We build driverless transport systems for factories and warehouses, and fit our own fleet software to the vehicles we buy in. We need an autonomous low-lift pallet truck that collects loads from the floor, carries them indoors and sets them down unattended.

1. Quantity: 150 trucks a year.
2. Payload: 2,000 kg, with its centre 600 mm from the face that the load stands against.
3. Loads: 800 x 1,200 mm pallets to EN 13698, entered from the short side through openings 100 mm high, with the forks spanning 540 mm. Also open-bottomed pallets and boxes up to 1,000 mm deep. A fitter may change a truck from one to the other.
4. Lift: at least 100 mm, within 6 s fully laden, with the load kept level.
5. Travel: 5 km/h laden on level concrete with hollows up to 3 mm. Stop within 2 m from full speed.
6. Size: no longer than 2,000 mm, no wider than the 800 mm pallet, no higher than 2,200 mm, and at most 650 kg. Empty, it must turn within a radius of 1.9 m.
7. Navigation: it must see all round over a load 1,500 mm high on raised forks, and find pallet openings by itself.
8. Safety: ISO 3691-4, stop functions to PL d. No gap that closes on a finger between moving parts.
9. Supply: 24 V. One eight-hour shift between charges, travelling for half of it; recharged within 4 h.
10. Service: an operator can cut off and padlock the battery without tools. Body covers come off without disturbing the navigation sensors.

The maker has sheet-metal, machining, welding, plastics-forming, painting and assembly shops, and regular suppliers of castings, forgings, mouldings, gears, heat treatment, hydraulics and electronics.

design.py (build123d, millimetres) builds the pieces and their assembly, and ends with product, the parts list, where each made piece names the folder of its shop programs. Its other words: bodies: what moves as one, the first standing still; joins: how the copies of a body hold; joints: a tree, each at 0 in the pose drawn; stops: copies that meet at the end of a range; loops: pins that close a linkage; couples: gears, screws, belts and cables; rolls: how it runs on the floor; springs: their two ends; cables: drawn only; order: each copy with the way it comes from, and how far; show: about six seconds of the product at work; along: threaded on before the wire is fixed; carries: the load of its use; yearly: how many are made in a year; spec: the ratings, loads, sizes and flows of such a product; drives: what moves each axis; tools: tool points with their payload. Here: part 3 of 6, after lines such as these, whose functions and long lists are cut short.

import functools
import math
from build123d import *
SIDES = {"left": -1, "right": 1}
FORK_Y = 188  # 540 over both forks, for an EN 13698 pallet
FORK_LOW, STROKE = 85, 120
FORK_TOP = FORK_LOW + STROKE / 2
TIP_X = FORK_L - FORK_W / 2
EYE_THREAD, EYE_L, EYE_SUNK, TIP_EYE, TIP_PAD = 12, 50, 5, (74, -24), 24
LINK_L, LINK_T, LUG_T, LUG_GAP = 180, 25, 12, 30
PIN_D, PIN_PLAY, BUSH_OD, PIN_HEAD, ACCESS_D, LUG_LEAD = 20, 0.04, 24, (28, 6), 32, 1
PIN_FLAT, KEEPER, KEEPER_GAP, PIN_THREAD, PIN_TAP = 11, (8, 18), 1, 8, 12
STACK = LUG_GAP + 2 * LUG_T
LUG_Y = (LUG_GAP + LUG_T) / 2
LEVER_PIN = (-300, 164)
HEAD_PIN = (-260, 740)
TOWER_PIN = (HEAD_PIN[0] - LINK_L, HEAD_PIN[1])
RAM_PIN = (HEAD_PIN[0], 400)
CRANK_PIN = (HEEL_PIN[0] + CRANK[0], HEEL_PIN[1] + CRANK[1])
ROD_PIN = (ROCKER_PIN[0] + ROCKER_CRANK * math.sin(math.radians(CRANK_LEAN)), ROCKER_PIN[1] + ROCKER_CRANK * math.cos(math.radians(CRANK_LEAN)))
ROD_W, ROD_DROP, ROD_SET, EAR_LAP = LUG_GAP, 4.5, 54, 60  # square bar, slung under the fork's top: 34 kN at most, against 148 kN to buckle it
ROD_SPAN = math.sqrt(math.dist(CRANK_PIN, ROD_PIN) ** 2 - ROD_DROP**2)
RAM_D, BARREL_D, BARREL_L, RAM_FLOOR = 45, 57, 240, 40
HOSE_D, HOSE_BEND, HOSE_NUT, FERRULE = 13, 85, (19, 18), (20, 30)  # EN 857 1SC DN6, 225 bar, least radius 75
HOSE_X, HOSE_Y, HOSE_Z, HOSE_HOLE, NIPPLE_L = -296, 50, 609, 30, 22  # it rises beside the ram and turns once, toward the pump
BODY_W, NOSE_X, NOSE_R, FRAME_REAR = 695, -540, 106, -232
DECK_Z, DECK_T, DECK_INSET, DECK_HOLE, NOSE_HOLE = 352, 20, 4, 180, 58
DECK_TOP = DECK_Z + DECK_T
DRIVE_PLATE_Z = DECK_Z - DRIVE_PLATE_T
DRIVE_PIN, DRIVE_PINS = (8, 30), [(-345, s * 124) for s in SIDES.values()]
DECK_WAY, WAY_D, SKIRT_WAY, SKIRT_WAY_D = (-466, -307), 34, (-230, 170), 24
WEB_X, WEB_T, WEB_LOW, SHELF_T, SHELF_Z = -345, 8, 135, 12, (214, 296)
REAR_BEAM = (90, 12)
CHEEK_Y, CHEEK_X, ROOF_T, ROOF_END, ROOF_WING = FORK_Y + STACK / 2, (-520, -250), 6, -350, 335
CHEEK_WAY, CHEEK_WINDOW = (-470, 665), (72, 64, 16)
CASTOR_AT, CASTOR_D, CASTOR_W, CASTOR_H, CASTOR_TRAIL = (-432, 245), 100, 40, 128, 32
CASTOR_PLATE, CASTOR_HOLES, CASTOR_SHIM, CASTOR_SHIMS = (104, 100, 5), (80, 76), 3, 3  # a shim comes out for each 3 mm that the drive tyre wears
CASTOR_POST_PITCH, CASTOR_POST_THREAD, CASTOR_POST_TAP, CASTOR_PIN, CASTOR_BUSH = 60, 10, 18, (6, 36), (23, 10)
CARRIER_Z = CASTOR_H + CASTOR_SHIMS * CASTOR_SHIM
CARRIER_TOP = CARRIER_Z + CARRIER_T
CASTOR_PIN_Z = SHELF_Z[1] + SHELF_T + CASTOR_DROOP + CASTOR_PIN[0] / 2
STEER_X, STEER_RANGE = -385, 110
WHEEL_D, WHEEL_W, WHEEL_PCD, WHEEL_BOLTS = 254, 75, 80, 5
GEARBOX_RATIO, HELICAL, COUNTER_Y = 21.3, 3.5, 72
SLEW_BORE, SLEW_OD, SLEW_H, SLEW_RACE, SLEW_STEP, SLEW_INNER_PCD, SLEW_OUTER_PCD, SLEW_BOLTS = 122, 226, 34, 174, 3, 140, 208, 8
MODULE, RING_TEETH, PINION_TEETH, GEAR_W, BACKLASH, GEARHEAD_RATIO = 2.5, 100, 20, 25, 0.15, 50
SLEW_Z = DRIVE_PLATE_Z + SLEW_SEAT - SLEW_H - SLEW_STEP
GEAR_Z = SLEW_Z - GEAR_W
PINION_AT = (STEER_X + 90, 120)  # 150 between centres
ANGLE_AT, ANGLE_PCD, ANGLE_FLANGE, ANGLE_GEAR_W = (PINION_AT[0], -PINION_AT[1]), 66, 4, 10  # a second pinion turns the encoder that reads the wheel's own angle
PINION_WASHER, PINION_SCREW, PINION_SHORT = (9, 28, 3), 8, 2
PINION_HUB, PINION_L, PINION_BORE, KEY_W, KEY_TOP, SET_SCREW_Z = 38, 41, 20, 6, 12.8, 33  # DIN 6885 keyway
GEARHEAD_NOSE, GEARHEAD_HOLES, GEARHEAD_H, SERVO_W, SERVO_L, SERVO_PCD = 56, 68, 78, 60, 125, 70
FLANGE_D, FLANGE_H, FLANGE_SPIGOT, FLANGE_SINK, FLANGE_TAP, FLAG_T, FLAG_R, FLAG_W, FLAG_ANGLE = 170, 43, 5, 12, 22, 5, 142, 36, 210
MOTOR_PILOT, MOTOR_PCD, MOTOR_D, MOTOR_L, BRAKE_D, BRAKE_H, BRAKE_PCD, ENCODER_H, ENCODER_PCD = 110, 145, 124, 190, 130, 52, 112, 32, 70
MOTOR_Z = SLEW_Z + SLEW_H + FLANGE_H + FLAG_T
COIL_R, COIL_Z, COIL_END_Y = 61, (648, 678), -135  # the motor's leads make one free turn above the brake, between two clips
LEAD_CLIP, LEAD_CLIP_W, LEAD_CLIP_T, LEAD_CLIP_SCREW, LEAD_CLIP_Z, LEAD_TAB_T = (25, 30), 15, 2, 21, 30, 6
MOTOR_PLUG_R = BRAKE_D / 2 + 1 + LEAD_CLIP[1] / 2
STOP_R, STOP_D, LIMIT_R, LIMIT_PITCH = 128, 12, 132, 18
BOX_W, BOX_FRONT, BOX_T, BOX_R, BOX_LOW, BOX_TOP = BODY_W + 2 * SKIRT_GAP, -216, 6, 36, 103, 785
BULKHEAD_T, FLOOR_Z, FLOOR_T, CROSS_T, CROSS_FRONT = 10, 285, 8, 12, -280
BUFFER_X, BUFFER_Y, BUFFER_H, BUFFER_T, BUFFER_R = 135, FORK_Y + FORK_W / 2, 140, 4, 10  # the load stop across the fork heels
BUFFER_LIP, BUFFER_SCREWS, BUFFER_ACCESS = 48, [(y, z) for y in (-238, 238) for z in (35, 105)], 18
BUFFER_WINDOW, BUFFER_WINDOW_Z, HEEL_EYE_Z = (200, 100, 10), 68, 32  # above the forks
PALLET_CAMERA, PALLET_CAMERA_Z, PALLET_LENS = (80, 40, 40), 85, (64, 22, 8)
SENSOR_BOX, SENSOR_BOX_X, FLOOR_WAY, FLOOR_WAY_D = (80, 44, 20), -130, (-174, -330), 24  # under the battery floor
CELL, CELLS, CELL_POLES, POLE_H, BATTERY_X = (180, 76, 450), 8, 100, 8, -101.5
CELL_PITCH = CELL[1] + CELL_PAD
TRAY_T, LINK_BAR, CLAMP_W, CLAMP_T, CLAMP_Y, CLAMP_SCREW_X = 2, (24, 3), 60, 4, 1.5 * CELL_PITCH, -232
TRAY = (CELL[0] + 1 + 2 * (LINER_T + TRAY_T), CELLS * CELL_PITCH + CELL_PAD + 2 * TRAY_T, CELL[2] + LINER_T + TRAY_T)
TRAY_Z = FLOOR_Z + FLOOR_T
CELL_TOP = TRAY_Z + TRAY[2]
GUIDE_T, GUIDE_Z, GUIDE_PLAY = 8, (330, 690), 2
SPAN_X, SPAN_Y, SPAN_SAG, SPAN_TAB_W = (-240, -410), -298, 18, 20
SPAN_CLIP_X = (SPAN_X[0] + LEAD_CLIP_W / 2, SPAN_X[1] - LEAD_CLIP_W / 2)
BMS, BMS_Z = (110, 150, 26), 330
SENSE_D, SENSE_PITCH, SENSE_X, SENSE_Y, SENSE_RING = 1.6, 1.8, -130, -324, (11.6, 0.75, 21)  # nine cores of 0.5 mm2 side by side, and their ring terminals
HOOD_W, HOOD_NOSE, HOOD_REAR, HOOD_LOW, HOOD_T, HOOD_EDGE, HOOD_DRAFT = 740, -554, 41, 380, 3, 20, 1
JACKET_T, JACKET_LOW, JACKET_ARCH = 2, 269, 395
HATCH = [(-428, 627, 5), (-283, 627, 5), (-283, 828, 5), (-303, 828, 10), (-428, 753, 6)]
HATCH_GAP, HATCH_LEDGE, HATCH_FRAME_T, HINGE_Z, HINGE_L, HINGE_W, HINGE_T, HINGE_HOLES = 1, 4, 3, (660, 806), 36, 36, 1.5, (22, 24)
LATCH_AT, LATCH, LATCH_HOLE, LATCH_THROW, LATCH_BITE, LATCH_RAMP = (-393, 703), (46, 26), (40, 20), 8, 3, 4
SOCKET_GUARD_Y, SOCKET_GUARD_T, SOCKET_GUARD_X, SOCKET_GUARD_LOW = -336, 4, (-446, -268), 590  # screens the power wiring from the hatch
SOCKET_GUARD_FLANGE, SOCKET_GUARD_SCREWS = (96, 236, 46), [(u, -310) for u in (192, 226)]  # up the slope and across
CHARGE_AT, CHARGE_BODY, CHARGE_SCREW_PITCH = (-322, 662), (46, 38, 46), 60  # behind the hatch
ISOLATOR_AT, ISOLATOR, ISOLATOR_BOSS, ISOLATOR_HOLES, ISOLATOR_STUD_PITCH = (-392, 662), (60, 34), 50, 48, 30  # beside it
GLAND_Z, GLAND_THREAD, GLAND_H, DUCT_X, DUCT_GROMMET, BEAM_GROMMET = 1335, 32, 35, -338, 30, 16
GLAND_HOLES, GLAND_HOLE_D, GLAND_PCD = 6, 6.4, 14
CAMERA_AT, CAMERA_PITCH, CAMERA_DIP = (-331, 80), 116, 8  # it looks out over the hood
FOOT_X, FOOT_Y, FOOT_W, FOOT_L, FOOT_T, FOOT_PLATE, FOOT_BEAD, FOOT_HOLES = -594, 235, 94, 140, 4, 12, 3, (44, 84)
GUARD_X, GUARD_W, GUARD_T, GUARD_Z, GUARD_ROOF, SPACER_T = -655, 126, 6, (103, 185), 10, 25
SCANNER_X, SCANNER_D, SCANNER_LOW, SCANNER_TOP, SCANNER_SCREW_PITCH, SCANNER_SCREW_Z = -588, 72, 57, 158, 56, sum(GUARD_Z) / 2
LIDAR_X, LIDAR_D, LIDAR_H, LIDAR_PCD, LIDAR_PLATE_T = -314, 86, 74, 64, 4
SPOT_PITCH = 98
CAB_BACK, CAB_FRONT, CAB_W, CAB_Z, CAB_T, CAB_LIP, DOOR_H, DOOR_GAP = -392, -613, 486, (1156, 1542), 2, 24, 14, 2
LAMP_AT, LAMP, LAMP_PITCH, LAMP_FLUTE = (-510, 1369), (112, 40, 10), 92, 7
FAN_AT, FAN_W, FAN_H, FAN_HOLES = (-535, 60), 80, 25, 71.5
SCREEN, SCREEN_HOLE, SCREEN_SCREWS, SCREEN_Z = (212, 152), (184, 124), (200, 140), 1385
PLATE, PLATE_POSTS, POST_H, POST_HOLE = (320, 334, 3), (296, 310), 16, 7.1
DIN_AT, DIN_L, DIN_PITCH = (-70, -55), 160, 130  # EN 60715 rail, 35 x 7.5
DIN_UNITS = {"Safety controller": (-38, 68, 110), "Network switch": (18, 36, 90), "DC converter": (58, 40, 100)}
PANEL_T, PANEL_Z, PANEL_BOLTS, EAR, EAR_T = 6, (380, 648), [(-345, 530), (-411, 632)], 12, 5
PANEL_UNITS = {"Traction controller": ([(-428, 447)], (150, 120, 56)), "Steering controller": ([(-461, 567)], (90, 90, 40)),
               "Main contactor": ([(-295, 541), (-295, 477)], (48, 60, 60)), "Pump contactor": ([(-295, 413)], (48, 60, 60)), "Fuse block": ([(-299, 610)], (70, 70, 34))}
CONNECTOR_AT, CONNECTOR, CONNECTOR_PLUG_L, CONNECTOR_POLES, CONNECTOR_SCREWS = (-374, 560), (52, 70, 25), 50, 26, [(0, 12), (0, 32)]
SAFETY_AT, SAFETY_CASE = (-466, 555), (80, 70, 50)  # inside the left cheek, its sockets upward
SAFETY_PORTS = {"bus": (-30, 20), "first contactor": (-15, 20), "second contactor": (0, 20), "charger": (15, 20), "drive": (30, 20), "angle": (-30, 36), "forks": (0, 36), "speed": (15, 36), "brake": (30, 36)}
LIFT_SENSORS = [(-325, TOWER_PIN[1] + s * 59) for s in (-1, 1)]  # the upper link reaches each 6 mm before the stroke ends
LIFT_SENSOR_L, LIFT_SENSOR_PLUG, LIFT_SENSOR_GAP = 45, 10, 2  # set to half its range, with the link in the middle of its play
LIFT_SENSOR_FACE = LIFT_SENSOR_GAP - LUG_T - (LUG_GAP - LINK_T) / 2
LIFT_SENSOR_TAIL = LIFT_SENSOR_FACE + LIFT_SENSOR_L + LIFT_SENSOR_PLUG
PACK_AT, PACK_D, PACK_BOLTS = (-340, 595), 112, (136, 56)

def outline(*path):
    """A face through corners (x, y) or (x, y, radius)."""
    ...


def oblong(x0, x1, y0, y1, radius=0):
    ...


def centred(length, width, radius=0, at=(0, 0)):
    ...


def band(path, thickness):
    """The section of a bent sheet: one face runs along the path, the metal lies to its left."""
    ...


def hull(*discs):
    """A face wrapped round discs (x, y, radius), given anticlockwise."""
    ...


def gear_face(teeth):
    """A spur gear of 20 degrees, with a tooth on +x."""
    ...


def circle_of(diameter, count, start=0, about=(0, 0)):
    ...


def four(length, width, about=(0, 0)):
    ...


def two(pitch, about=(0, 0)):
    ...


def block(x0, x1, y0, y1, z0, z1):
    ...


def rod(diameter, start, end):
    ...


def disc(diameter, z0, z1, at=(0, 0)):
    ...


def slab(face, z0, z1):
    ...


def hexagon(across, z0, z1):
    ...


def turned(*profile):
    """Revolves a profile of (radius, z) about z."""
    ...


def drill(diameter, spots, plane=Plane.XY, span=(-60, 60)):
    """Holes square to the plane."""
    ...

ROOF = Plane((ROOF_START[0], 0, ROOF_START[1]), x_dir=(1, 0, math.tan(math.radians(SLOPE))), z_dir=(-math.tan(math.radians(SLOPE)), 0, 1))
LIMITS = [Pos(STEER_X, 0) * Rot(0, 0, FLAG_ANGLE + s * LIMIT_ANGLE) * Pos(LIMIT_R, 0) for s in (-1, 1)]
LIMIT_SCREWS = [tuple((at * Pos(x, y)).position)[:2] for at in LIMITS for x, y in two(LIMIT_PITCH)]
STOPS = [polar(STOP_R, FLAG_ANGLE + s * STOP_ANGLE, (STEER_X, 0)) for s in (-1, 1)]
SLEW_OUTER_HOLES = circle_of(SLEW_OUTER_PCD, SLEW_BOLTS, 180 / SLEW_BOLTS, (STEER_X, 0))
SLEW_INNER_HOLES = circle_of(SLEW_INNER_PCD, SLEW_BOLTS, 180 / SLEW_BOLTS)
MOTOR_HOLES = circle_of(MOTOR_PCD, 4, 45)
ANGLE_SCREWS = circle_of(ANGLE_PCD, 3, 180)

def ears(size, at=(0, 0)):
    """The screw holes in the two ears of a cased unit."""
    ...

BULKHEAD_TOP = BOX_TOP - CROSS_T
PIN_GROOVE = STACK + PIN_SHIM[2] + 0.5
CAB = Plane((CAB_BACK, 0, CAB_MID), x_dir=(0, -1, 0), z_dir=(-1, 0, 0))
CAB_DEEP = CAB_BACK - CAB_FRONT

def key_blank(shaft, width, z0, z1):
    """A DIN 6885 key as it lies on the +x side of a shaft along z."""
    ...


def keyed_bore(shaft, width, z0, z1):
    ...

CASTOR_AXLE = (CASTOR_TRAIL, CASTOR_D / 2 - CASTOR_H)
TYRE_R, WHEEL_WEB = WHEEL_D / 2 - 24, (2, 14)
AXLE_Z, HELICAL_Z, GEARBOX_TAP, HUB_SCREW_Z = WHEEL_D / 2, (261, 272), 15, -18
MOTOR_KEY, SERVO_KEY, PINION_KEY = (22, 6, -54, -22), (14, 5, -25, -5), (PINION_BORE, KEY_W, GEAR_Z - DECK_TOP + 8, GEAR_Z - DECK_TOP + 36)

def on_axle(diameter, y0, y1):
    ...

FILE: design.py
def make_gearbox_output():
    with BuildPart() as shaft:
        add([on_axle(40, 12, 95), on_axle(110, -WHEEL_WEB[0], 12), on_axle(50, -12, 0), on_axle(146, 48, 59.5)])
        drill(12, circle_of(WHEEL_PCD, WHEEL_BOLTS, 90, (0, AXLE_Z)), Plane.XZ)
    return shaft.part


def slew_race(r):
    return [(r, SLEW_H / 2 - 4), (r + 5, SLEW_H / 2 + 1), (r, SLEW_H / 2 + 6)]


def make_slewing_inner():
    r, bore = SLEW_RACE / 2 - 0.05, SLEW_BORE / 2
    with BuildPart() as ring:
        turned((bore, 0), (r, 0), *slew_race(r), (r, SLEW_H), (bore, SLEW_H))
        drill(9, SLEW_INNER_HOLES)
    return ring.part


def make_slewing_outer():
    r, rim, top = SLEW_RACE / 2 + 0.05, SLEW_OD / 2 - 0.03, SLEW_H + SLEW_STEP
    with BuildPart() as ring:
        turned((r, SLEW_STEP), (rim, SLEW_STEP), (rim, top - 1), (rim - 1, top), (r, top), *reversed(slew_race(r)))
        drill(8, [(x - STEER_X, y) for x, y in SLEW_OUTER_HOLES])
    return ring.part


MOTOR_BOX, MOTOR_PLUG_TOP, ENCODER_PLUG = (-100, -56, -36, 36, 104, 176), MOTOR_L - 1, (16, -34, 24)


def make_traction_stator():
    with BuildPart() as case:
        extrude(centred(130, 130, 22), 14)
        add([disc(MOTOR_PILOT - 0.05, -FLAG_T - 4, 0), disc(MOTOR_D, 14, MOTOR_L)])
        for z in range(30, 100, 12):  # cooling grooves
            add(disc(MOTOR_D + 2, z, z + 5) - disc(MOTOR_D - 10, z, z + 5), mode=Mode.SUBTRACT)
        add(slab(oblong(*MOTOR_BOX[:4], 6), *MOTOR_BOX[4:]))  # terminal box
        add(disc(36, MOTOR_BOX[5], MOTOR_PLUG_TOP, (-MOTOR_PLUG_R, 0)))  # keyed plug for the phases and the brake
        add([disc(71, 24, MOTOR_L - 24), disc(25.1, -20, MOTOR_L)], mode=Mode.SUBTRACT)
        drill(9, MOTOR_HOLES)
    return case.part


def make_traction_rotor():
    tail = MOTOR_L + BRAKE_H
    with BuildPart() as rotor:
        add([disc(MOTOR_KEY[0], -58, -10), disc(25, -10, MOTOR_L + 4), disc(70, 25, MOTOR_L - 25), disc(88, MOTOR_L + 4, MOTOR_L + 12), disc(12, MOTOR_L + 12, tail + 14), disc(40, tail + 14, tail + 16)])  # with brake disc and code disc
        add(key_blank(*MOTOR_KEY), mode=Mode.SUBTRACT)
    return rotor.part


def make_traction_brake():
    r = BRAKE_D / 2
    with BuildPart() as brake:
        turned((45, 0), (r, 0), (r, BRAKE_H - 2), (r - 2, BRAKE_H), (7, BRAKE_H), (7, 12.3), (45, 12.3))
        add([Pos(*spot) * hexagon(10, BRAKE_H, BRAKE_H + 4) for spot in circle_of(BRAKE_PCD, 3)])
        add(block(-r - 1, -50, -6, LEAD_CLIP_SCREW + 9, LEAD_CLIP_Z - 10, LEAD_CLIP_Z + 10))  # pad for the leads' clip
        drill(6, [(LEAD_CLIP_SCREW, LEAD_CLIP_Z)], Plane.YZ, (-r - 1, 11 - r))
    return brake.part


def make_traction_encoder():
    with BuildPart() as encoder:
        turned((7, 0), (ENCODER_PCD / 2 + 4, 0), (ENCODER_PCD / 2 + 4, 3), (29, 3), (29, ENCODER_H, 3), (0, ENCODER_H), (0, 18), (22, 18), (22, 12), (7, 12))
        add(rod(14, (-8, *ENCODER_PLUG[1:]), ENCODER_PLUG))  # angled plug
    return encoder.part


def make_gearhead_case():
    nose = GEAR_Z + PINION_L + 2 - DECK_TOP
    with BuildPart() as case:
        extrude(centred(GEARHEAD_HOLES + 14, GEARHEAD_HOLES + 14, 7), 10)
        add([disc(GEARHEAD_NOSE - 0.04, nose, 0), disc(62, 10, GEARHEAD_H - 12), slab(centred(SERVO_W, SERVO_W, 8), GEARHEAD_H - 12, GEARHEAD_H)])
        add([disc(25.1, nose, 14), disc(51, 14, 42), disc(30.1, 42, GEARHEAD_H), disc(50, GEARHEAD_H - 4, GEARHEAD_H)], mode=Mode.SUBTRACT)
        drill(6.6, four(GEARHEAD_HOLES, GEARHEAD_HOLES))
        drill(8, [(0, GEARHEAD_H + HUB_SCREW_Z)], Plane.YZ, (-40, 0))  # reaches the hub's set screw
        drill(5, circle_of(SERVO_PCD, 4, 45), span=(GEARHEAD_H - 12, GEARHEAD_H))
    return case.part


PINION_END = GEAR_Z + PINION_SHORT - DECK_TOP


def make_gearhead_output():
    shoulder = GEAR_Z + PINION_L - DECK_TOP
    with BuildPart() as shaft:
        add([disc(PINION_BORE - 0.02, PINION_END, shoulder), disc(25, shoulder, 14.2), disc(50, 14.2, 40)])
        add(key_blank(*PINION_KEY), mode=Mode.SUBTRACT)
        drill(PINION_SCREW, [(0, 0)], span=(PINION_END, PINION_END + 19))
    return shaft.part


def make_gearhead_input():
    with BuildPart() as hub:
        add(disc(30, 40.5 - GEARHEAD_H, -5))
        keyed_bore(*SERVO_KEY[:2], -30, 0)
        drill(5, [(0, HUB_SCREW_Z)], Plane.YZ, (-20, 0))
    return hub.part


def make_steering_stator():
    with BuildPart() as case:
        extrude(centred(SERVO_W, SERVO_W, 8), SERVO_L)
        drill(14, circle_of(SERVO_PCD + 4, 4, 45), span=(8, SERVO_L))  # room for the key
        add([disc(49.95, -3, 0), rod(16, (0, 0, SERVO_L - 45), (-SERVO_W / 2 - 14, 0, SERVO_L - 45)), rod(14, (0, 0, SERVO_L - 15), (-SERVO_W / 2 - 14, 0, SERVO_L - 15))])
        add([disc(15.1, -3, SERVO_L - 28), disc(31, 12, SERVO_L - 40)], mode=Mode.SUBTRACT)
        drill(5.5, circle_of(SERVO_PCD, 4, 45))
    return case.part


def make_steering_rotor():
    with BuildPart() as rotor:
        add([disc(SERVO_KEY[0], -28, -3), disc(15, -3, SERVO_L - 29), disc(30, 12.2, SERVO_L - 40.2)])
        add(key_blank(*SERVO_KEY), mode=Mode.SUBTRACT)
    return rotor.part


ANGLE_PLUG, ANGLE_NOSE = (0, -40, 5), SLEW_Z + 6 - DECK_TOP


def make_angle_encoder():
    """It lies in the deck, so that the steering flag passes over it."""
    with BuildPart() as case:
        add([disc(GEARHEAD_NOSE - 0.06, ANGLE_NOSE, 0), disc(ANGLE_PCD + 10, 0, ANGLE_FLANGE), disc(50, ANGLE_FLANGE, 9), rod(9, (0, 0, ANGLE_PLUG[2]), ANGLE_PLUG)])
        drill(10.1, [(0, 0)], span=(ANGLE_NOSE, -10))
        drill(4.5, ANGLE_SCREWS)
    return case.part


def make_angle_pinion():
    low = GEAR_Z + (GEAR_W - ANGLE_GEAR_W) / 2 - DECK_TOP
    with BuildPart() as pinion:
        extrude(Pos(0, 0, low) * gear_face(PINION_TEETH), ANGLE_GEAR_W)
        add([disc(20, low, ANGLE_NOSE - 0.2), disc(10, low, -10.2)])
    return pinion.part


# Hydraulics

RAM_L, RAM_COLLAR = HEAD_PIN[1] - RAM_PIN[1], 15
RAM_FOOT, RAM_ELBOW = RAM_FLOOR + STROKE / 2, (HOSE_X - RAM_PIN[0], HOSE_Y, RAM_FLOOR)
HOSE_END = NIPPLE_L + HOSE_NUT[1] + FERRULE[1]


def hose_end(plane):
    """An adapter from G1/4 to M14 x 1.5, with the hose's swivel nut and crimped ferrule."""
    nut = NIPPLE_L + HOSE_NUT[1]
    add([plane * part for part in (disc(14, 0, NIPPLE_L), hexagon(HOSE_NUT[0], NIPPLE_L, nut), disc(FERRULE[0], nut, HOSE_END))])
    drill(6, [(0, 0)], plane, (0, HOSE_END))


def ram_eye(z, shoulder):
    extrude(Plane.XZ * outline((-22, shoulder), (22, shoulder), (22, z + math.copysign(22, z - shoulder), 21.9), (-22, z + math.copysign(22, z - shoulder), 21.9)), LINK_T / 2, both=True)
    drill(PIN_D, [(0, z)], Plane.XZ)


def make_ram_barrel():
    with BuildPart() as barrel:
        turned((0, 28), (BARREL_D / 2 - 3, 28), (BARREL_D / 2, 31), (BARREL_D / 2, BARREL_L - 2), (BARREL_D / 2 - 2, BARREL_L), (0, BARREL_L))
        ram_eye(0, 29)
        port = Plane((0, 0, RAM_FLOOR), z_dir=(*RAM_ELBOW[:2], 0))
        reach = math.hypot(*RAM_ELBOW[:2])
        add([port * disc(22, 0, 36), port * hexagon(19, 36, 44), port * disc(18, 44, reach + 10)])  # G1/4 port with its elbow
        hose_end(Plane(RAM_ELBOW))
        add([disc(RAM_D + 4, RAM_FLOOR, RAM_FLOOR + RAM_COLLAR + STROKE), disc(RAM_D + 0.1, RAM_FLOOR, BARREL_L), port * disc(6, 0, reach + 4)], mode=Mode.SUBTRACT)
    return barrel.part


def make_ram():
    with BuildPart() as ram:
        add([disc(RAM_D + 3.8, RAM_FOOT, RAM_FOOT + RAM_COLLAR), disc(RAM_D, RAM_FOOT, RAM_L - 34)])
        ram_eye(RAM_L, RAM_L - 35)
    return ram.part


PACK_AXIS, PACK_BLOCK, PACK_MOTOR, PACK_FLANGE, PACK_STUD = 64, 28, 140, 8, 75
PACK_PORT = (PACK_AT[0] - HOSE_X, HOSE_Z - PACK_AT[1])
PACK_HOLES, PACK_FACES = four(94, 94), [Plane((0, s * PACK_BLOCK, PACK_AXIS), x_dir=(1, 0, 0), z_dir=(0, s, 0)) for s in (1, -1)]


def make_pump_block():
    with BuildPart() as manifold:
        extrude(centred(PACK_BOLTS[0] + 20, PACK_BOLTS[1] + 20, 6), 8)
        add(slab(centred(PACK_D, 2 * PACK_BLOCK, 3), 8, PACK_AXIS + PACK_D / 2))
        hose_end(Plane((*PACK_PORT, 0), z_dir=(0, 0, -1)))
        add([rod(36, (0, 0, 90), (PACK_D / 2 + 52, 0, 90)), Pos(PACK_D / 2, 0, 44) * Rot(0, 90, 0) * hexagon(22, 0, 24)])  # lowering solenoid, relief valve
        drill(9, four(*PACK_BOLTS))
        drill(6, [PACK_PORT], span=(0, 10))
        for face in PACK_FACES:
            drill(6, PACK_HOLES, face, (-16, 0))
    return manifold.part


def make_pump_motor():
    with BuildPart() as motor:
        turned((0, 0), (PACK_D / 2, 0), (PACK_D / 2, PACK_MOTOR, 10), (0, PACK_MOTOR))
        extrude(centred(PACK_D, PACK_D, 6), PACK_FLANGE)
        add([rod(12, (0, y, PACK_STUD), (PACK_D / 2 + 10, y, PACK_STUD)) for y in (-20, 20)])  # terminal studs
        drill(6.6, PACK_HOLES)
    return motor.part


def make_oil_tank():
    with BuildPart() as tank:
        extrude(centred(PACK_D, PACK_D, 6), PACK_FLANGE)
        drill(PACK_D - 8, [(0, 0)])
        drill(6.6, PACK_HOLES)
        turned((0, 170), (PACK_D / 2 - 1, 170, 16), (PACK_D / 2 - 1, 0), (PACK_D / 2 - 4, 0), (PACK_D / 2 - 4, 167, 13), (0, 167))
        add([rod(22, (PACK_D / 2 - 2, 0, 44), (PACK_D / 2 + 14, 0, 44)), rod(30, (PACK_D / 2 + 14, 0, 44), (PACK_D / 2 + 24, 0, 44))])  # filler and breather
    return tank.part


# Battery and controls

def make_cell():
    with BuildPart() as cell:
        Box(*CELL, align=(Align.CENTER, Align.CENTER, Align.MIN))
        chamfer(cell.edges().group_by(Axis.Z)[0], 2)
        add([disc(20, CELL[2], CELL[2] + POLE_H, spot) for spot in two(CELL_POLES)] + [disc(22, CELL[2], CELL[2] + 2)])
        drill(8, two(CELL_POLES), span=(CELL[2] - 8, CELL[2] + POLE_H))
    return cell.part


def make_cable_lug():
    with BuildPart() as eye:
        extrude(hull((0, 0, 10), (18, 0, 7)), LINK_BAR[1])
        add(rod(14, (16, 0, 7), (36, 0, 7)))
        drill(8.4, [(0, 0)])
    return eye.part


def make_sense_terminal():
    outside, t, length = SENSE_RING
    with BuildPart() as eye:
        add([disc(outside, 0, t), block(0, 12, -1.4, 1.4, 0, t), rod(4.3, (11, 0, 2.15), (length, 0, 2.15))])
        drill(8.4, [(0, 0)])
    return eye.part


def make_battery_monitor():
    with BuildPart() as monitor:
        add(cased_unit(BMS))
        with Locations((SENSE_X - BATTERY_X, BMS[1] / 2 + 2, -SENSE_Y - TRAY[1] / 2)):
            Box((CELLS + 1) * SENSE_PITCH + 4, 8, 7)  # keyed socket for the sense leads
    return monitor.part


def cased_unit(size, studs=(), sockets=(), fins=0):
    """A case on a base with ears, with terminal studs and keyed sockets on its face."""
    length, width, height = size
    with BuildPart() as unit:
        extrude(centred(length + 2 * EAR, width, 4), EAR_T)
        add(slab(centred(length, width - 2, 5), EAR_T, height))
        chamfer(unit.edges().group_by(Axis.Z)[-1], 2)
        for k in range(fins):
            add(block(-length / 2 + 50, length / 2 - 50, *[(k - fins / 2 + j) * (width - 12) / fins for j in (0.25, 0.75)], height - 10, height), mode=Mode.SUBTRACT)
        for spot in studs:
            add([Pos(*spot) * hexagon(13, height, height + 6), disc(8, height + 6, height + 10, spot)])
        for spot in sockets:
            add(slab(centred(16, 12, 2, spot), height, height + 10))
        drill(5.5, ears(size))
    return unit.part


FUSE_STUDS = {"battery": (-22, 22), "main": (22, 0), "charger": (-22, -22), "switched": (0, -22), "pump": (22, -22), "steering": (-22, 0)}
TERMINALS = {"Traction controller": ([(55, -40), (55, 40), (-24, 42), (0, 42), (24, 42)], [(-50, 40)] + [(x, y) for x in (-50, -26, -2) for y in (15, -10, -35)]),
             "Steering controller": ([], [(-25, 28), (25, 28), (-25, 0), (25, 0), (-25, -28), (25, -28)]),
             "Main contactor": ([(-12, -16), (10, 18)], [(12, -16)]), "Pump contactor": ([(-12, -16), (10, 18)], [(12, -16)]),
             "Fuse block": (list(FUSE_STUDS.values()), [(22, 22), (0, 22)]), "Pallet camera": ([], two(40)), "Sensor box": ([], [(x, y) for y in (-11, 11) for x in (-27, 0, 27)]),
             "Computer": ([], [(x, y) for x in (-80, 80) for y in (-36, -12, 12, 36)])}


def make_panel_unit(name):
    return cased_unit(PANEL_UNITS[name][1], *TERMINALS[name])


def make_battery_socket():
    """The truck's half of the battery connector. Its contacts are crimped on and lie inside the shroud."""
    width, length, height = CONNECTOR
    with BuildPart() as socket:
        extrude(oblong(-width / 2, width / 2, 0, length, 3), height)
        add(block(3 - width / 2, width / 2 - 3, length - 25, length, 3, height - 3), mode=Mode.SUBTRACT)
        drill(5.5, CONNECTOR_SCREWS)
    return socket.part


def make_battery_plug():
    width, length, height = CONNECTOR
    with BuildPart() as plug:
        add([slab(oblong(-width / 2, width / 2, length, length + CONNECTOR_PLUG_L, 3), 0.5, height), block(3.1 - width / 2, width / 2 - 3.1, length - 24, length, 3.1, height - 3.1)])
        add([slab(centred(width - 12, 3, 1, (0, length + y)), height, height + 2) for y in (14, 24, 34)])  # grip
    return plug.part


def make_charging_socket():
    """Its mouth faces the hatch: two touch-safe power contacts and a pilot contact. The truck's leads leave behind the guard."""
    width, height, depth = CHARGE_BODY
    with BuildPart() as socket:
        extrude(centred(CHARGE_SCREW_PITCH + 12, height + 6, 4), 3)
        add(slab(centred(width, height, 3), -depth, 8))
        add(slab(centred(width - 6, height - 6, 2), -24, 8), mode=Mode.SUBTRACT)
        add([disc(14, -24, 2, spot) for spot in two(20, (0, -5))] + [disc(8, -24, 2, (0, 9))])
        drill(8, two(20, (0, -5)), span=(-20, 2))
        drill(4.5, two(CHARGE_SCREW_PITCH))
    return socket.part


def make_isolator_body():
    """Its boss looks through the guard; two M10 studs stand on its back."""
    (width, depth), t = ISOLATOR, SOCKET_GUARD_T
    with BuildPart() as body:
        extrude(centred(width, width, 6), -depth)
        turned((0, 0), (ISOLATOR_BOSS / 2, 0), (ISOLATOR_BOSS / 2, t + 1), (ISOLATOR_BOSS / 2 - 1, t + 2), (0, t + 2))
        for spot in two(ISOLATOR_STUD_PITCH):
            add([Pos(*spot) * hexagon(17, -depth - 8, -depth), disc(10, -depth - 16, -depth - 8, spot)])
        drill(12.1, [(0, 0)], span=(-14, t + 2))
        drill(4, four(ISOLATOR_HOLES, ISOLATOR_HOLES), span=(-10, 0))
    return body.part


def make_isolator_knob():
    """Drawn switched on. A quarter turn cuts the battery off, and a padlock through the grip keeps it so."""
    low, r = SOCKET_GUARD_T + 2.1, ISOLATOR_BOSS / 2 - 3
    with BuildPart() as knob:
        add([disc(12, -13.9, low), disc(2 * r, low, low + 4)])
        extrude(Plane.YZ * outline((-r + 1, low), (r - 1, low), (r - 3, low + 18, 4), (3 - r, low + 18, 4)), 6, both=True)
        drill(7, [(10, low + 11)], Plane.YZ)
    return knob.part

def make_safety_module():
    with BuildPart() as module:
        add(cased_unit(SAFETY_CASE))
        add([rod(13, (-x, SAFETY_CASE[1] / 2 - 4, z), (-x, SAFETY_CASE[1] / 2 + 10, z)) for x, z in SAFETY_PORTS.values()])
    return module.part


def make_pallet_camera():
    with BuildPart() as camera:
        add(cased_unit(PALLET_CAMERA, *TERMINALS["Pallet camera"]))
        add(slab(centred(*[size - 2 for size in PALLET_LENS]), 2 - BOX_T, 0))
    return camera.part


def make_photo_eye():
    with BuildPart() as eye:
        add([disc(EYE_THREAD, -EYE_SUNK, EYE_L - 10 - EYE_SUNK), hexagon(17, 0, 4), disc(9, 0, EYE_L - EYE_SUNK)])
    return eye.part


def make_lift_sensor():
    with BuildPart() as sensor:
        add([disc(12, LIFT_SENSOR_FACE, LIFT_SENSOR_FACE + LIFT_SENSOR_L), hexagon(17, 0, 4), disc(9, 0, LIFT_SENSOR_TAIL)])
    return sensor.part


def make_limit_sensor():
    with BuildPart() as sensor:
        extrude(centred(LIMIT_PITCH + 12, 16, 2), 8)
        drill(4.5, two(LIMIT_PITCH))
        drill(7.6, two(LIMIT_PITCH), span=(4, 8))
    return sensor.part


def make_din_rail():
    with BuildPart() as rail:
        extrude(Plane.YZ * band([(-17.5, 6.5), (-13.5, 6.5), (-13.5, 0), (13.5, 0), (13.5, 6.5), (17.5, 6.5)], 1), DIN_L / 2, both=True)
        drill(5.5, two(DIN_PITCH))
    return rail.part


def make_din_unit(name):
    _, width, depth = DIN_UNITS[name]
    with BuildPart() as unit:
        extrude(Plane.YZ * outline((-48, 3), (48, 3), (48, depth - 24), (34, depth - 24), (34, depth, 3), (-34, depth, 3), (-34, depth - 24), (-48, depth - 24)), width / 2, both=True)
        add([block(-width, width, -17.5, 17.5, 6.5, 7.5), block(-width, width, -16.9, 16.9, 0, 7.5)], mode=Mode.SUBTRACT)  # clips over the rail
        add([block(3 - width / 2, width / 2 - 3, y - 5, y + 5, depth - 24, depth - 12) for y in (-41, 41)])  # plug-in terminals
    return unit.part


def make_fan():
    with BuildPart() as fan:
        extrude(centred(FAN_W, FAN_W, 5), FAN_H)
        drill(FAN_W - 4, [(0, 0)])
        add([disc(32, 0, FAN_H - 2), block(-39, 39, -2, 2, 0, 2), block(-2, 2, -39, 39, 0, 2)])
        add([Rot(0, 0, 360 * k / 7) * Pos(0, 0, 13) * Rot(40, 0, 0) * block(12, 35, -10, 10, -0.6, 0.6) for k in range(7)])
        drill(4, four(FAN_HOLES, FAN_HOLES))
    return fan.part


def make_screen():
    with BuildPart() as screen:
        extrude(centred(*SCREEN, 6), 4)
        add(slab(centred(SCREEN_HOLE[0] - 2, SCREEN_HOLE[1] - 2, 3), -32, 0))
        add(slab(centred(155, 88), 3.4, 4), mode=Mode.SUBTRACT)
        drill(4.5, four(*SCREEN_SCREWS))
    return screen.part


def make_gland():
    r = GLAND_THREAD / 2
    with BuildPart() as gland:
        add([hexagon(36, 0, 8.4), hexagon(36, 12, 26)])
        turned((0, -9), (r, -9), (r, 26), (r + 1.5, 26), (r + 1.5, GLAND_H, 6), (0, GLAND_H))
        drill(21, [(0, 0)], span=(-9, 20))
        drill(GLAND_HOLE_D, circle_of(GLAND_PCD, GLAND_HOLES, 90))  # the seal is slit for a bundle of leads; spare holes take blanking pegs
    return gland.part


# Sensors, lamps and switches

def make_scanner():
    front, low = GUARD_X + GUARD_T - SCANNER_X, GUARD_Z[0]
    with BuildPart() as scanner:
        add(slab(oblong(front, 40, -40, 40, 5), low, SCANNER_TOP))
        turned((0, SCANNER_LOW), (SCANNER_D / 2, SCANNER_LOW, 4), (SCANNER_D / 2, SCANNER_LOW + 9), (SCANNER_D / 2 - 3, SCANNER_LOW + 10), (SCANNER_D / 2 + 1, low), (0, low))
        add(disc(14, SCANNER_TOP, SCANNER_TOP + 10, (FOOT_X - SCANNER_X, 0)))
        drill(6, two(SCANNER_SCREW_PITCH, (0, SCANNER_SCREW_Z)), Plane.YZ.offset(front), (0, 12))
    return scanner.part


def make_lidar_base():
    r = LIDAR_D / 2
    with BuildPart() as base:
        turned((0, 0), (r, 0), (r, 24), (r - 2, 26), (0, 26))
        add(disc(12, -LIDAR_PLATE_T - 5, 0, (DUCT_X + 10 - LIDAR_X, 0)))  # cable bush
        drill(4, circle_of(LIDAR_PCD, 3), span=(0, 9))
    return base.part


def make_lidar_head():
    r = LIDAR_D / 2
    with BuildPart() as head:
        turned((0, 26), (r - 2, 26), (r - 2, LIDAR_H - 7), (r - 1, LIDAR_H - 7), (r - 1, LIDAR_H, 3), (0, LIDAR_H))
    return head.part


SPOT_X, SPOT_H = 34, 22


def make_spot_housing():
    with BuildPart() as housing:
        extrude(centred(24, SPOT_PITCH + 14, 5), 4)
        extrude(hull((SPOT_X, 0, 37), (4, 20, 14), (4, -20, 14)), SPOT_H)
        add(disc(10, -5, 0, (0, -20)))  # cable bush
        drill(4.5, [(0, y) for y, _ in two(SPOT_PITCH)])
    return housing.part


def make_spot_lens():
    with BuildPart() as lens:
        turned((0, 0), (34, 0), (31, 28, 12), (0, 30))
    return lens.part


def make_camera():
    with BuildPart() as camera:
        extrude(centred(24, CAMERA_PITCH + 14, 4), 4)
        extrude(Plane.XZ * outline((-16, 0), (22, 0), (22, 18, 3), (6, 46, 3), (-16, 34, 3)), 48, both=True)
        add([Plane((6, y, 28), z_dir=(1, 0, math.tan(math.radians(CAMERA_DIP)))) * disc(16, 0, 15) for y in (-30, 0, 30)])  # two lenses and the projector
        add(disc(10, -6, 0))  # cable bush
        drill(4.5, [(0, y) for y, _ in two(CAMERA_PITCH)])
    return camera.part


def make_side_lamp():
    with BuildPart() as lamp:
        extrude(centred(*LAMP[:2], 12), LAMP[2] - 4)
        add(slab(centred(LAMP_PITCH - 12, LAMP[1] - 14, 9), LAMP[2] - 4, LAMP[2]))
        fillet(lamp.edges().group_by(Axis.Z)[-1], 2.5)
        add([slab(centred(1.6, LAMP[1] - 22, at=(LAMP_FLUTE * k, 0)), LAMP[2] - 0.8, LAMP[2]) for k in range(-4, 5)], mode=Mode.SUBTRACT)  # the lens is fluted
        drill(4.5, two(LAMP_PITCH))
    return lamp.part


def panel_body(collar, height, depth):
    """A collar in front of the panel and a threaded barrel behind it."""
    turned((0, -depth), (10, -depth), (10, -13), (11, -13), (11, 0), (collar / 2, 0), (collar / 2, height, 1.2), (0, height))


def make_stop_body():
    with BuildPart() as body:
        panel_body(30, 11, 44)
        drill(18.2, [(0, 0)], span=(5, 11))
    return body.part


def make_stop_head():
    with BuildPart() as head:
        turned((0, 10), (9, 10), (9, 18), (20, 18, 1.5), (20, 34, 9), (0, 35))
    return head.part


def make_key_switch():
    with BuildPart() as switch:
        panel_body(29, 7, 40)
        add(disc(17, 7, 11))
        add(block(-1, 1, -4.5, 4.5, 5, 11), mode=Mode.SUBTRACT)
    return switch.part


def make_reset_button():
    with BuildPart() as switch:
        panel_body(29, 10, 40)
        add(disc(22, 10, 11.5))
    return switch.part


def make_sounder():
    with BuildPart() as sounder:
        panel_body(33, 7, 34)
        drill(3, circle_of(14, 6) + [(0, 0)], span=(4, 7))
    return sounder.part


def make_antenna(length):
    with BuildPart() as antenna:
        turned((0, -10), (3, -10), (3, 0), (5.5, 0), (5.5, 36), (4.2, 44), (3.5, length, 3), (0, length))
    return antenna.part


KNUCKLE_D, KNUCKLE_Z = 5, 3


def hinge_leaf(way, knuckles):
    with BuildPart() as leaf:
        extrude(oblong(*sorted((way * 2.8, way * HINGE_W / 2)), -HINGE_L / 2, HINGE_L / 2, 1), HINGE_T)
        for y0, y1 in knuckles:
            add([rod(KNUCKLE_D, (0, y0, KNUCKLE_Z), (0, y1, KNUCKLE_Z)), block(*sorted((0, way * 4)), y0, y1, 0.3, HINGE_T + 0.5)])
        drill(3.4, [(way * HINGE_HOLES[0] / 2, y) for y, _ in two(HINGE_HOLES[1])])
        add(rod(2.5 if way > 0 else 2.6, (0, -HINGE_L / 2, KNUCKLE_Z), (0, HINGE_L / 2, KNUCKLE_Z)), mode=Mode.ADD if way > 0 else Mode.SUBTRACT)
    return leaf.part


def make_hood_leaf():
    return hinge_leaf(1, [(-HINGE_L / 2, -6.1), (6.1, HINGE_L / 2)])


def make_hatch_leaf():
    return hinge_leaf(-1, [(-6, 6)])


BOLT_Z = (-HOOD_T - HATCH_FRAME_T - 1 - LATCH_RAMP, -HOOD_T - HATCH_FRAME_T)


def make_latch_body():
    with BuildPart() as body:
        extrude(centred(*LATCH, 2), 2)
        end = LATCH_HOLE[0] / 2 - 0.2
        extrude(Plane.XZ * outline((-end, 0), (-end, BOLT_Z[0] - 2), (end - 3, BOLT_Z[0] - 2), (end + 0.7, -HOOD_T - 0.1), (end, -HOOD_T - 0.1), (end, 0)), LATCH_HOLE[1] / 2 - 0.2, both=True)  # with its barb
        add([block(-16, 16, -7.1, 7.1, BOLT_Z[0] - 0.1, 2), block(-30, 0, -5.1, 5.1, BOLT_Z[0] - 0.1, BOLT_Z[1] + 0.1)], mode=Mode.SUBTRACT)
    return body.part


def make_latch_bolt():
    reach = HATCH[0][0] + HATCH_LEDGE - LATCH_BITE - LATCH_AT[0]
    with BuildPart() as bolt:
        add(block(-16, 16 - LATCH_THROW, -7, 7, BOLT_Z[0], 1))
        extrude(Plane.XZ * outline((reach, BOLT_Z[1]), (reach, BOLT_Z[1] - 1), (reach + LATCH_RAMP, BOLT_Z[0]), (0, BOLT_Z[0]), (0, BOLT_Z[1])), 5, both=True)
        add(block(-12, 3, -5, 5, -4, 1), mode=Mode.SUBTRACT)  # finger grip
    return bolt.part


# Where each copy sits, and the body that carries it

PLACES = {}
SCREWS = {}
UP, DOWN, AHEAD, BACK = (0, 0, 1), (0, 0, -1), (-1, 0, 0), (1, 0, 0)


def place(name, body, *spots):
    PLACES.setdefault(name, []).extend((body, Location(spot) if isinstance(spot, Plane) else spot) for spot in spots)


def screws(name, size, body, plane, spots, lift=0):
    """Screws whose heads bear at lift above the plane; size is (standard, thread, length)."""
    SCREWS[name] = size
    place(name, body, *[(Location(plane) if isinstance(plane, Plane) else plane) * Pos(*spot, lift) for spot in spots])


def facing(point, way):
    return Location(Plane(point, z_dir=way))


def upright(y, thickness, at=(0, 0)):
    """Stands a plate drawn in x and z with its middle at y."""
    return Pos(at[0], y + thickness / 2, at[1]) * Rot(90, 0, 0)


def lying(s, x, y, z, thickness):
    """Lays a right-hand plate at z; turned over, it serves the left."""
    return Pos(x, y, z) if s > 0 else Pos(x, -y, z + thickness) * Rot(180, 0, 0)


def overhead(z):
    """A face at z that screws go up into; its y runs against the truck's."""
    return Pos(0, 0, z) * Rot(180, 0, 0)


def flipped(spots):
    return [(x, -y) for x, y in spots]


def pinned(at, y, way, body):
    """A frame pin through a pair of lugs, head toward way, with its keeper, shim and circlip."""
    head = Location(Plane((at[0], y + way * STACK / 2, at[1]), x_dir=UP, z_dir=(0, -way, 0)))
    place("Pin keeper", body, head * Pos(PIN_FLAT + KEEPER_GAP + KEEPER[0] / 2, 0, -PIN_HEAD[1]))
    place("Frame pin", body, head)
    place("Pin shim", body, head * Pos(0, 0, STACK))
    place("Circlip", body, head * Pos(0, 0, PIN_GROOVE + 0.05))


def cap(size, length):
    return ("ISO4762", size, length)


def button(size, length):
    return ("ISO7380", size, length)


def sunk(size, length):
    return ("ISO10642", size, length)


HERE, ON_DECK, STEER = Location(), Pos(0, 0, DECK_TOP), Pos(STEER_X, 0, 0)
PANEL = Pos(0, -CHEEK_Y, 0) * Rot(90, 0, 0)
PANEL_FACE = PANEL * Pos(0, 0, PANEL_T)
PACK = Location(Plane((PACK_AT[0], CHEEK_Y, PACK_AT[1]), x_dir=AHEAD, z_dir=(0, 1, 0)))
SAFETY = Location(Plane((SAFETY_AT[0], LUG_T - CHEEK_Y, SAFETY_AT[1]), x_dir=AHEAD, z_dir=(0, 1, 0)))
CHARGE, ON_CONNECTOR = Location(Plane.XZ.offset(-SOCKET_GUARD_Y)) * Pos(*CHARGE_AT), PANEL_FACE * Pos(*CONNECTOR_AT)
ON_ISOLATOR = Location(Plane.XZ.offset(-SOCKET_GUARD_Y - SOCKET_GUARD_T)) * Pos(*ISOLATOR_AT)
FORK_EYES = [facing((TIP_X + TIP_EYE[0], s * FORK_Y, FORK_TOP + TIP_EYE[1]), AHEAD) for s in SIDES.values()] + [facing((-BOX_T, 0, FORK_TOP + HEEL_EYE_Z), AHEAD)]
FORK_UNITS = {"Pallet camera": (Location(Plane((-BOX_T, 0, FORK_TOP + PALLET_CAMERA_Z), x_dir=(0, -1, 0), z_dir=AHEAD)), PALLET_CAMERA),
              "Sensor box": (Pos(SENSOR_BOX_X, 0, 0) * overhead(FLOOR_Z) * Rot(0, 0, -90), SENSOR_BOX)}
COIL_END = Pos(STEER_X - COIL_R + LEAD_CLIP[1] / 2, COIL_END_Y, COIL_Z[1])
MOTOR, GEARHEAD = STEER * Pos(0, 0, MOTOR_Z), Pos(*PINION_AT, DECK_TOP)
SERVO = GEARHEAD * Pos(0, 0, GEARHEAD_H)
WHEEL = Pos(STEER_X, 0, AXLE_Z) * Rot(90, 0, 0)
IN_CAB = Location(CAB)
ON_PLATE = IN_CAB * Pos(0, 0, POST_H + PLATE[2])
DOOR_FACE = IN_CAB * Pos(0, 0, CAB_DEEP + DOOR_GAP + DOOR_H)
SIDE_PANELS = {"left": Pos(0, -CAB_W / 2, 0) * Rot(90, 0, 0), "right": Pos(0, CAB_W / 2, 0) * Rot(0, 0, 180) * Rot(90, 0, 0)}
TRAY_END = Pos(BATTERY_X, -TRAY[1] / 2, TRAY_Z + BMS_Z) * Rot(90, 0, 0)
CELL_Y = [(k - (CELLS - 1) / 2) * CELL_PITCH for k in range(CELLS)]
POLE_X, POLE_TOP = [x for x, _ in two(CELL_POLES, (BATTERY_X, 0))], CELL_TOP + POLE_H
ROD_TILT = math.degrees(math.atan2(ROD_DROP, ROD_SPAN) - math.atan2(ROD_PIN[1] - CRANK_PIN[1], ROD_PIN[0] - CRANK_PIN[0]))


def meshed(at):
    """A pinion's place on the deck, turned so that its teeth stand in the ring gear's gaps."""
    angle = math.degrees(math.atan2(at[1], at[0] - STEER_X))
    return Pos(*at, DECK_TOP) * Rot(0, 0, (angle * (1 + RING_TEETH / PINION_TEETH) + 180 + 180 / PINION_TEETH) % (360 / PINION_TEETH))


PINION, ANGLE = meshed(PINION_AT), Pos(*ANGLE_AT, DECK_TOP)

# Drive frame
place("Deck", "frame", Pos(0, 0, DECK_Z))
place("Drive plate", "frame", Pos(0, 0, DRIVE_PLATE_Z))
place("Drive plate pin", "frame", *[Pos(*spot, DRIVE_PLATE_Z + DRIVE_PIN[1]) for spot in DRIVE_PINS])
place("Skirt", "frame", HERE)
place("Rear beam", "frame", Plane.YZ.offset(FRAME_REAR - REAR_BEAM[1]))
place("Left cheek", "frame", upright(LUG_T / 2 - CHEEK_Y, LUG_T))
place("Right cheek", "frame", upright(CHEEK_Y - LUG_T / 2, LUG_T))
place("Tower roof", "frame", ROOF)
place("Deck grommet", "frame", Pos(*DECK_WAY, DECK_Z))
place("Shelf grommet", "frame", *[Pos(*DECK_WAY, z) for z in SHELF_Z])
place("Lead tab", "frame", COIL_END * Location(Plane.YZ))
place("Span tab", "frame", Pos(SPAN_CLIP_X[1], 0, BULKHEAD_TOP))
place("Skirt grommet", "frame", facing((NOSE_X, *SKIRT_WAY), BACK))
place("Window trim", "frame", *[upright(s * (CHEEK_Y - LUG_T / 2), LUG_T, CHEEK_WAY) for s in SIDES.values()])
place("Stop pin", "frame", *[Pos(*spot, DECK_TOP + DECK_T) for spot in STOPS])
for side, s in SIDES.items():
    place("Frame web", "frame", Pos(WEB_X + WEB_T * (s < 0), 0, 0) * Rot(0, 0, 90 - 90 * s) * Location(Plane.YZ))
    place("Castor shelf", "frame", *[lying(s, 0, 0, z, SHELF_T) for z in SHELF_Z])
    place("Lever lug", "frame", *[upright(s * (FORK_Y + j * LUG_Y), LUG_T, LEVER_PIN) for j in (-1, 1)])
    place("Ram lug", "frame", upright(s * LUG_Y, LUG_T, RAM_PIN))
    place("Link lug", "frame", upright(s * (FORK_Y - LUG_Y), LUG_T, TOWER_PIN))
    place("Scanner guard", "frame", lying(s, 0, FOOT_Y, sum(GUARD_Z) / 2, 0))
    place("Scanner roof", "frame", Pos(FOOT_X, s * FOOT_Y, GUARD_Z[1]))
    place("Scanner", "frame", Pos(SCANNER_X, s * FOOT_Y, 0))
    SCREWS["Scanner screw"] = button(6, 16)
    place("Scanner screw", "frame", *[facing((GUARD_X, y, z), AHEAD) for y, z in two(SCANNER_SCREW_PITCH, (s * FOOT_Y, SCANNER_SCREW_Z))])
    plan, carrier = Pos(CASTOR_AT[0], s * CASTOR_AT[1], 0), f"{side} castor carrier"
    castor, posts = plan * Pos(0, 0, CASTOR_H), [plan * Pos(*spot) for spot in two(CASTOR_POST_PITCH)]
    place("Castor bush", "frame", *[at * Pos(0, 0, z + (SHELF_T - CASTOR_BUSH[1]) / 2) for z in SHELF_Z for at in posts])
    place("Castor spring", "frame", *[at * Pos(0, 0, CARRIER_TOP) for at in posts])
    place("Castor carrier", carrier, plan * Pos(0, 0, CARRIER_Z))
    place("Castor post", carrier, *[at * Pos(0, 0, CARRIER_TOP) for at in posts])
    screws("Post screw", sunk(CASTOR_POST_THREAD, 25), carrier, plan * overhead(CARRIER_Z), two(CASTOR_POST_PITCH))
    place("Post cross pin", carrier, *[at * facing((0, -s * CASTOR_PIN[1] / 2, CASTOR_PIN_Z), (0, -s, 0)) for at in posts])
    place("Castor shim", carrier, *[castor * Pos(0, 0, k * CASTOR_SHIM) for k in range(CASTOR_SHIMS)])
    place("Castor plate", carrier, castor)
    place("Castor fork", f"{side} castor", castor)
    place("Castor wheel", f"{side} castor wheel", castor * Pos(CASTOR_AXLE[0], 0, CASTOR_AXLE[1]) * Rot(90, 0, 0))
    screws("Castor screw", cap(8, 25), carrier, castor * overhead(-CASTOR_PLATE[2]), four(*CASTOR_HOLES))

# Drive-and-steer unit
place("Slewing outer ring", "frame", STEER * Pos(0, 0, SLEW_Z))
place("Slewing inner ring", "steering head", STEER * Pos(0, 0, SLEW_Z))
screws("Slewing screw", cap(8, 50), "frame", ON_DECK, SLEW_OUTER_HOLES)
place("Ring gear", "steering head", STEER * Pos(0, 0, GEAR_Z))
place("Gearbox housing", "steering head", STEER)
place("Gearbox input", "traction rotor", STEER)
place("Gearbox countershaft", "countershaft", STEER * Pos(0, COUNTER_Y, 0))
place("Gearbox output", "drive wheel", STEER)
place("Wheel centre", "drive wheel", WHEEL)
place("Drive tyre", "drive wheel", WHEEL)
screws("Wheel bolt", cap(12, 25), "drive wheel", WHEEL, circle_of(WHEEL_PCD, WHEEL_BOLTS, 90), WHEEL_WEB[1])
place("Motor flange", "steering head", STEER * Pos(0, 0, SLEW_Z + SLEW_H))
screws("Flange screw", cap(8, 90), "steering head", STEER, SLEW_INNER_HOLES, SLEW_Z + SLEW_H + FLANGE_H - FLANGE_SINK)
place("Steering flag", "steering head", MOTOR * Pos(0, 0, -FLAG_T))
place("Traction stator", "steering head", MOTOR)
place("Traction rotor", "traction rotor", MOTOR)
place("Motor key", "traction rotor", MOTOR)
place("Traction brake", "steering head", MOTOR * Pos(0, 0, MOTOR_L))
place("Traction encoder", "steering head", MOTOR * Pos(0, 0, MOTOR_L + BRAKE_H))
screws("Motor screw", cap(8, 35), "steering head", MOTOR, MOTOR_HOLES, 14)
for carrier, clip in (("steering head", MOTOR * Location(Plane((LEAD_CLIP[1] / 2 - MOTOR_PLUG_R, 0, MOTOR_L + LEAD_CLIP_Z), x_dir=(0, 1, 0), z_dir=AHEAD))),
                      ("frame", COIL_END * Location(Plane((0, 0, 0), x_dir=DOWN, z_dir=AHEAD)))):
    place("Lead clip", carrier, clip)
    screws("Clip screw", cap(6, 10), carrier, clip, [(LEAD_CLIP_SCREW, 0)], LEAD_CLIP_T)
place("Gearhead case", "frame", GEARHEAD)
place("Gearhead output", "pinion", PINION)
place("Pinion key", "pinion", PINION)
place("Steering pinion", "pinion", PINION * Pos(0, 0, GEAR_Z - DECK_TOP))
screws("Pinion set screw", ("ISO4026", 6, 8), "pinion", PINION * facing((-PINION_BORE / 2 - 7.99, 0, GEAR_Z + SET_SCREW_Z - DECK_TOP), AHEAD), [(0, 0)])
UNDER_PINION = PINION * overhead(GEAR_Z - DECK_TOP)
place("Pinion washer", "pinion", UNDER_PINION)
screws("Pinion screw", cap(PINION_SCREW, 20), "pinion", UNDER_PINION, [(0, 0)], PINION_WASHER[2])
screws("Gearhead screw", cap(6, 25), "frame", GEARHEAD, four(GEARHEAD_HOLES, GEARHEAD_HOLES), 10)
place("Gearhead input", "steering rotor", SERVO)
place("Steering stator", "frame", SERVO)
place("Steering rotor", "steering rotor", SERVO)
place("Servo key", "steering rotor", SERVO)
screws("Hub set screw", ("ISO4026", 5, 6), "steering rotor", SERVO * facing((-SERVO_KEY[0] / 2 - 6, 0, HUB_SCREW_Z), AHEAD), [(0, 0)])
screws("Servo screw", cap(5, 16), "frame", SERVO, circle_of(SERVO_PCD, 4, 45), 8)
place("Angle encoder", "frame", ANGLE)
place("Angle pinion", "angle pinion", meshed(ANGLE_AT))
screws("Angle screw", button(4, 12), "frame", ANGLE, ANGLE_SCREWS, ANGLE_FLANGE)
place("Limit sensor", "frame", *[ON_DECK * at for at in LIMITS])
screws("Limit screw", cap(4, 12), "frame", ON_DECK, LIMIT_SCREWS, 4)

# Hydraulics and power panel
place("Ram barrel", "barrel", Pos(RAM_PIN[0], 0, RAM_PIN[1]))
place("Ram", "ram", Pos(RAM_PIN[0], 0, RAM_PIN[1]))
place("Pump block", "frame", PACK)
for unit, face in zip(("Pump motor", "Oil tank"), PACK_FACES):
    place(unit, "frame", PACK * Location(face))
    screws("Pump screw", cap(6, 20), "frame", PACK * Location(face), PACK_HOLES, PACK_FLANGE)
screws("Pack screw", cap(8, 20), "frame", PACK, four(*PACK_BOLTS), 8)
place("Power panel", "frame", PANEL)
screws("Panel screw", cap(8, 16), "frame", PANEL_FACE, PANEL_BOLTS)
for unit, (places, size) in PANEL_UNITS.items():
    place(unit, "frame", *[PANEL_FACE * Pos(*at) for at in places])
    screws("Unit screw", cap(5, 10), "frame", PANEL_FACE, [spot for at in places for spot in ears(size, at)], EAR_T)
place("Battery socket", "frame", ON_CONNECTOR)
place("Battery plug", "frame", ON_CONNECTOR)
screws("Connector screw", cap(5, 30), "frame", ON_CONNECTOR, CONNECTOR_SCREWS, CONNECTOR[2])
place("Safety module", "frame", SAFETY)
screws("Module screw", cap(5, 12), "frame", SAFETY, ears(SAFETY_CASE), EAR_T)
place("Socket guard", "frame", HERE)
screws("Guard screw", sunk(5, 12), "frame", ROOF, SOCKET_GUARD_SCREWS, ROOF_T)
place("Charging socket", "frame", CHARGE)
screws("Socket screw", button(4, 8), "frame", CHARGE, two(CHARGE_SCREW_PITCH), 3)
place("Isolator body", "frame", ON_ISOLATOR)
place("Isolator knob", "isolator knob", ON_ISOLATOR)
screws("Isolator screw", button(4, 12), "frame", ON_ISOLATOR, four(ISOLATOR_HOLES, ISOLATOR_HOLES), SOCKET_GUARD_T)
place("Lift sensor", "frame", *[PANEL * Pos(*spot) for spot in LIFT_SENSORS])

# Fork frame and linkage
place("Battery housing", "forks", HERE)
place("Bulkhead", "forks", Plane.YZ.offset(BOX_FRONT))
place("Notch trim", "forks", Plane.YZ.offset(BOX_FRONT))
place("Battery floor", "forks", Pos(0, 0, FLOOR_Z))
place("Battery guide", "forks", *[lying(s, 0, 0, z, GUIDE_T) for z in GUIDE_Z for s in SIDES.values()])
place("Cross member", "forks", Pos(0, 0, BOX_TOP - CROSS_T))
place("Span trim", "forks", Pos(0, 0, BULKHEAD_TOP))
for carrier, x in zip(("forks", "frame"), SPAN_CLIP_X):
    clip = Location(Plane((x, SPAN_Y, BULKHEAD_TOP), x_dir=(0, 1, 0), z_dir=DOWN))
    place("Lead clip", carrier, clip)
    screws("Clip screw", cap(6, 10), carrier, clip, [(LEAD_CLIP_SCREW, 0)], LEAD_CLIP_T)
place("Load stop", "forks", Pos(0, 0, FORK_TOP))
place("Load stop top", "forks", Pos(0, 0, FORK_TOP + BUFFER_H - BUFFER_T))
screws("Load stop screw", button(8, 12), "forks", Pos(0, 0, FORK_TOP) * Location(Plane.YZ), BUFFER_SCREWS, BUFFER_T)
place("Gap guard", "forks", *[upright(s * (BOX_W + JACKET_T) / 2, JACKET_T) for s in SIDES.values()])
place("Photo eye", "forks", *FORK_EYES)
for unit, (at, size) in FORK_UNITS.items():
    place(unit, "forks", at)
    screws("Sensor screw", cap(5, 10), "forks", at, ears(size), EAR_T)
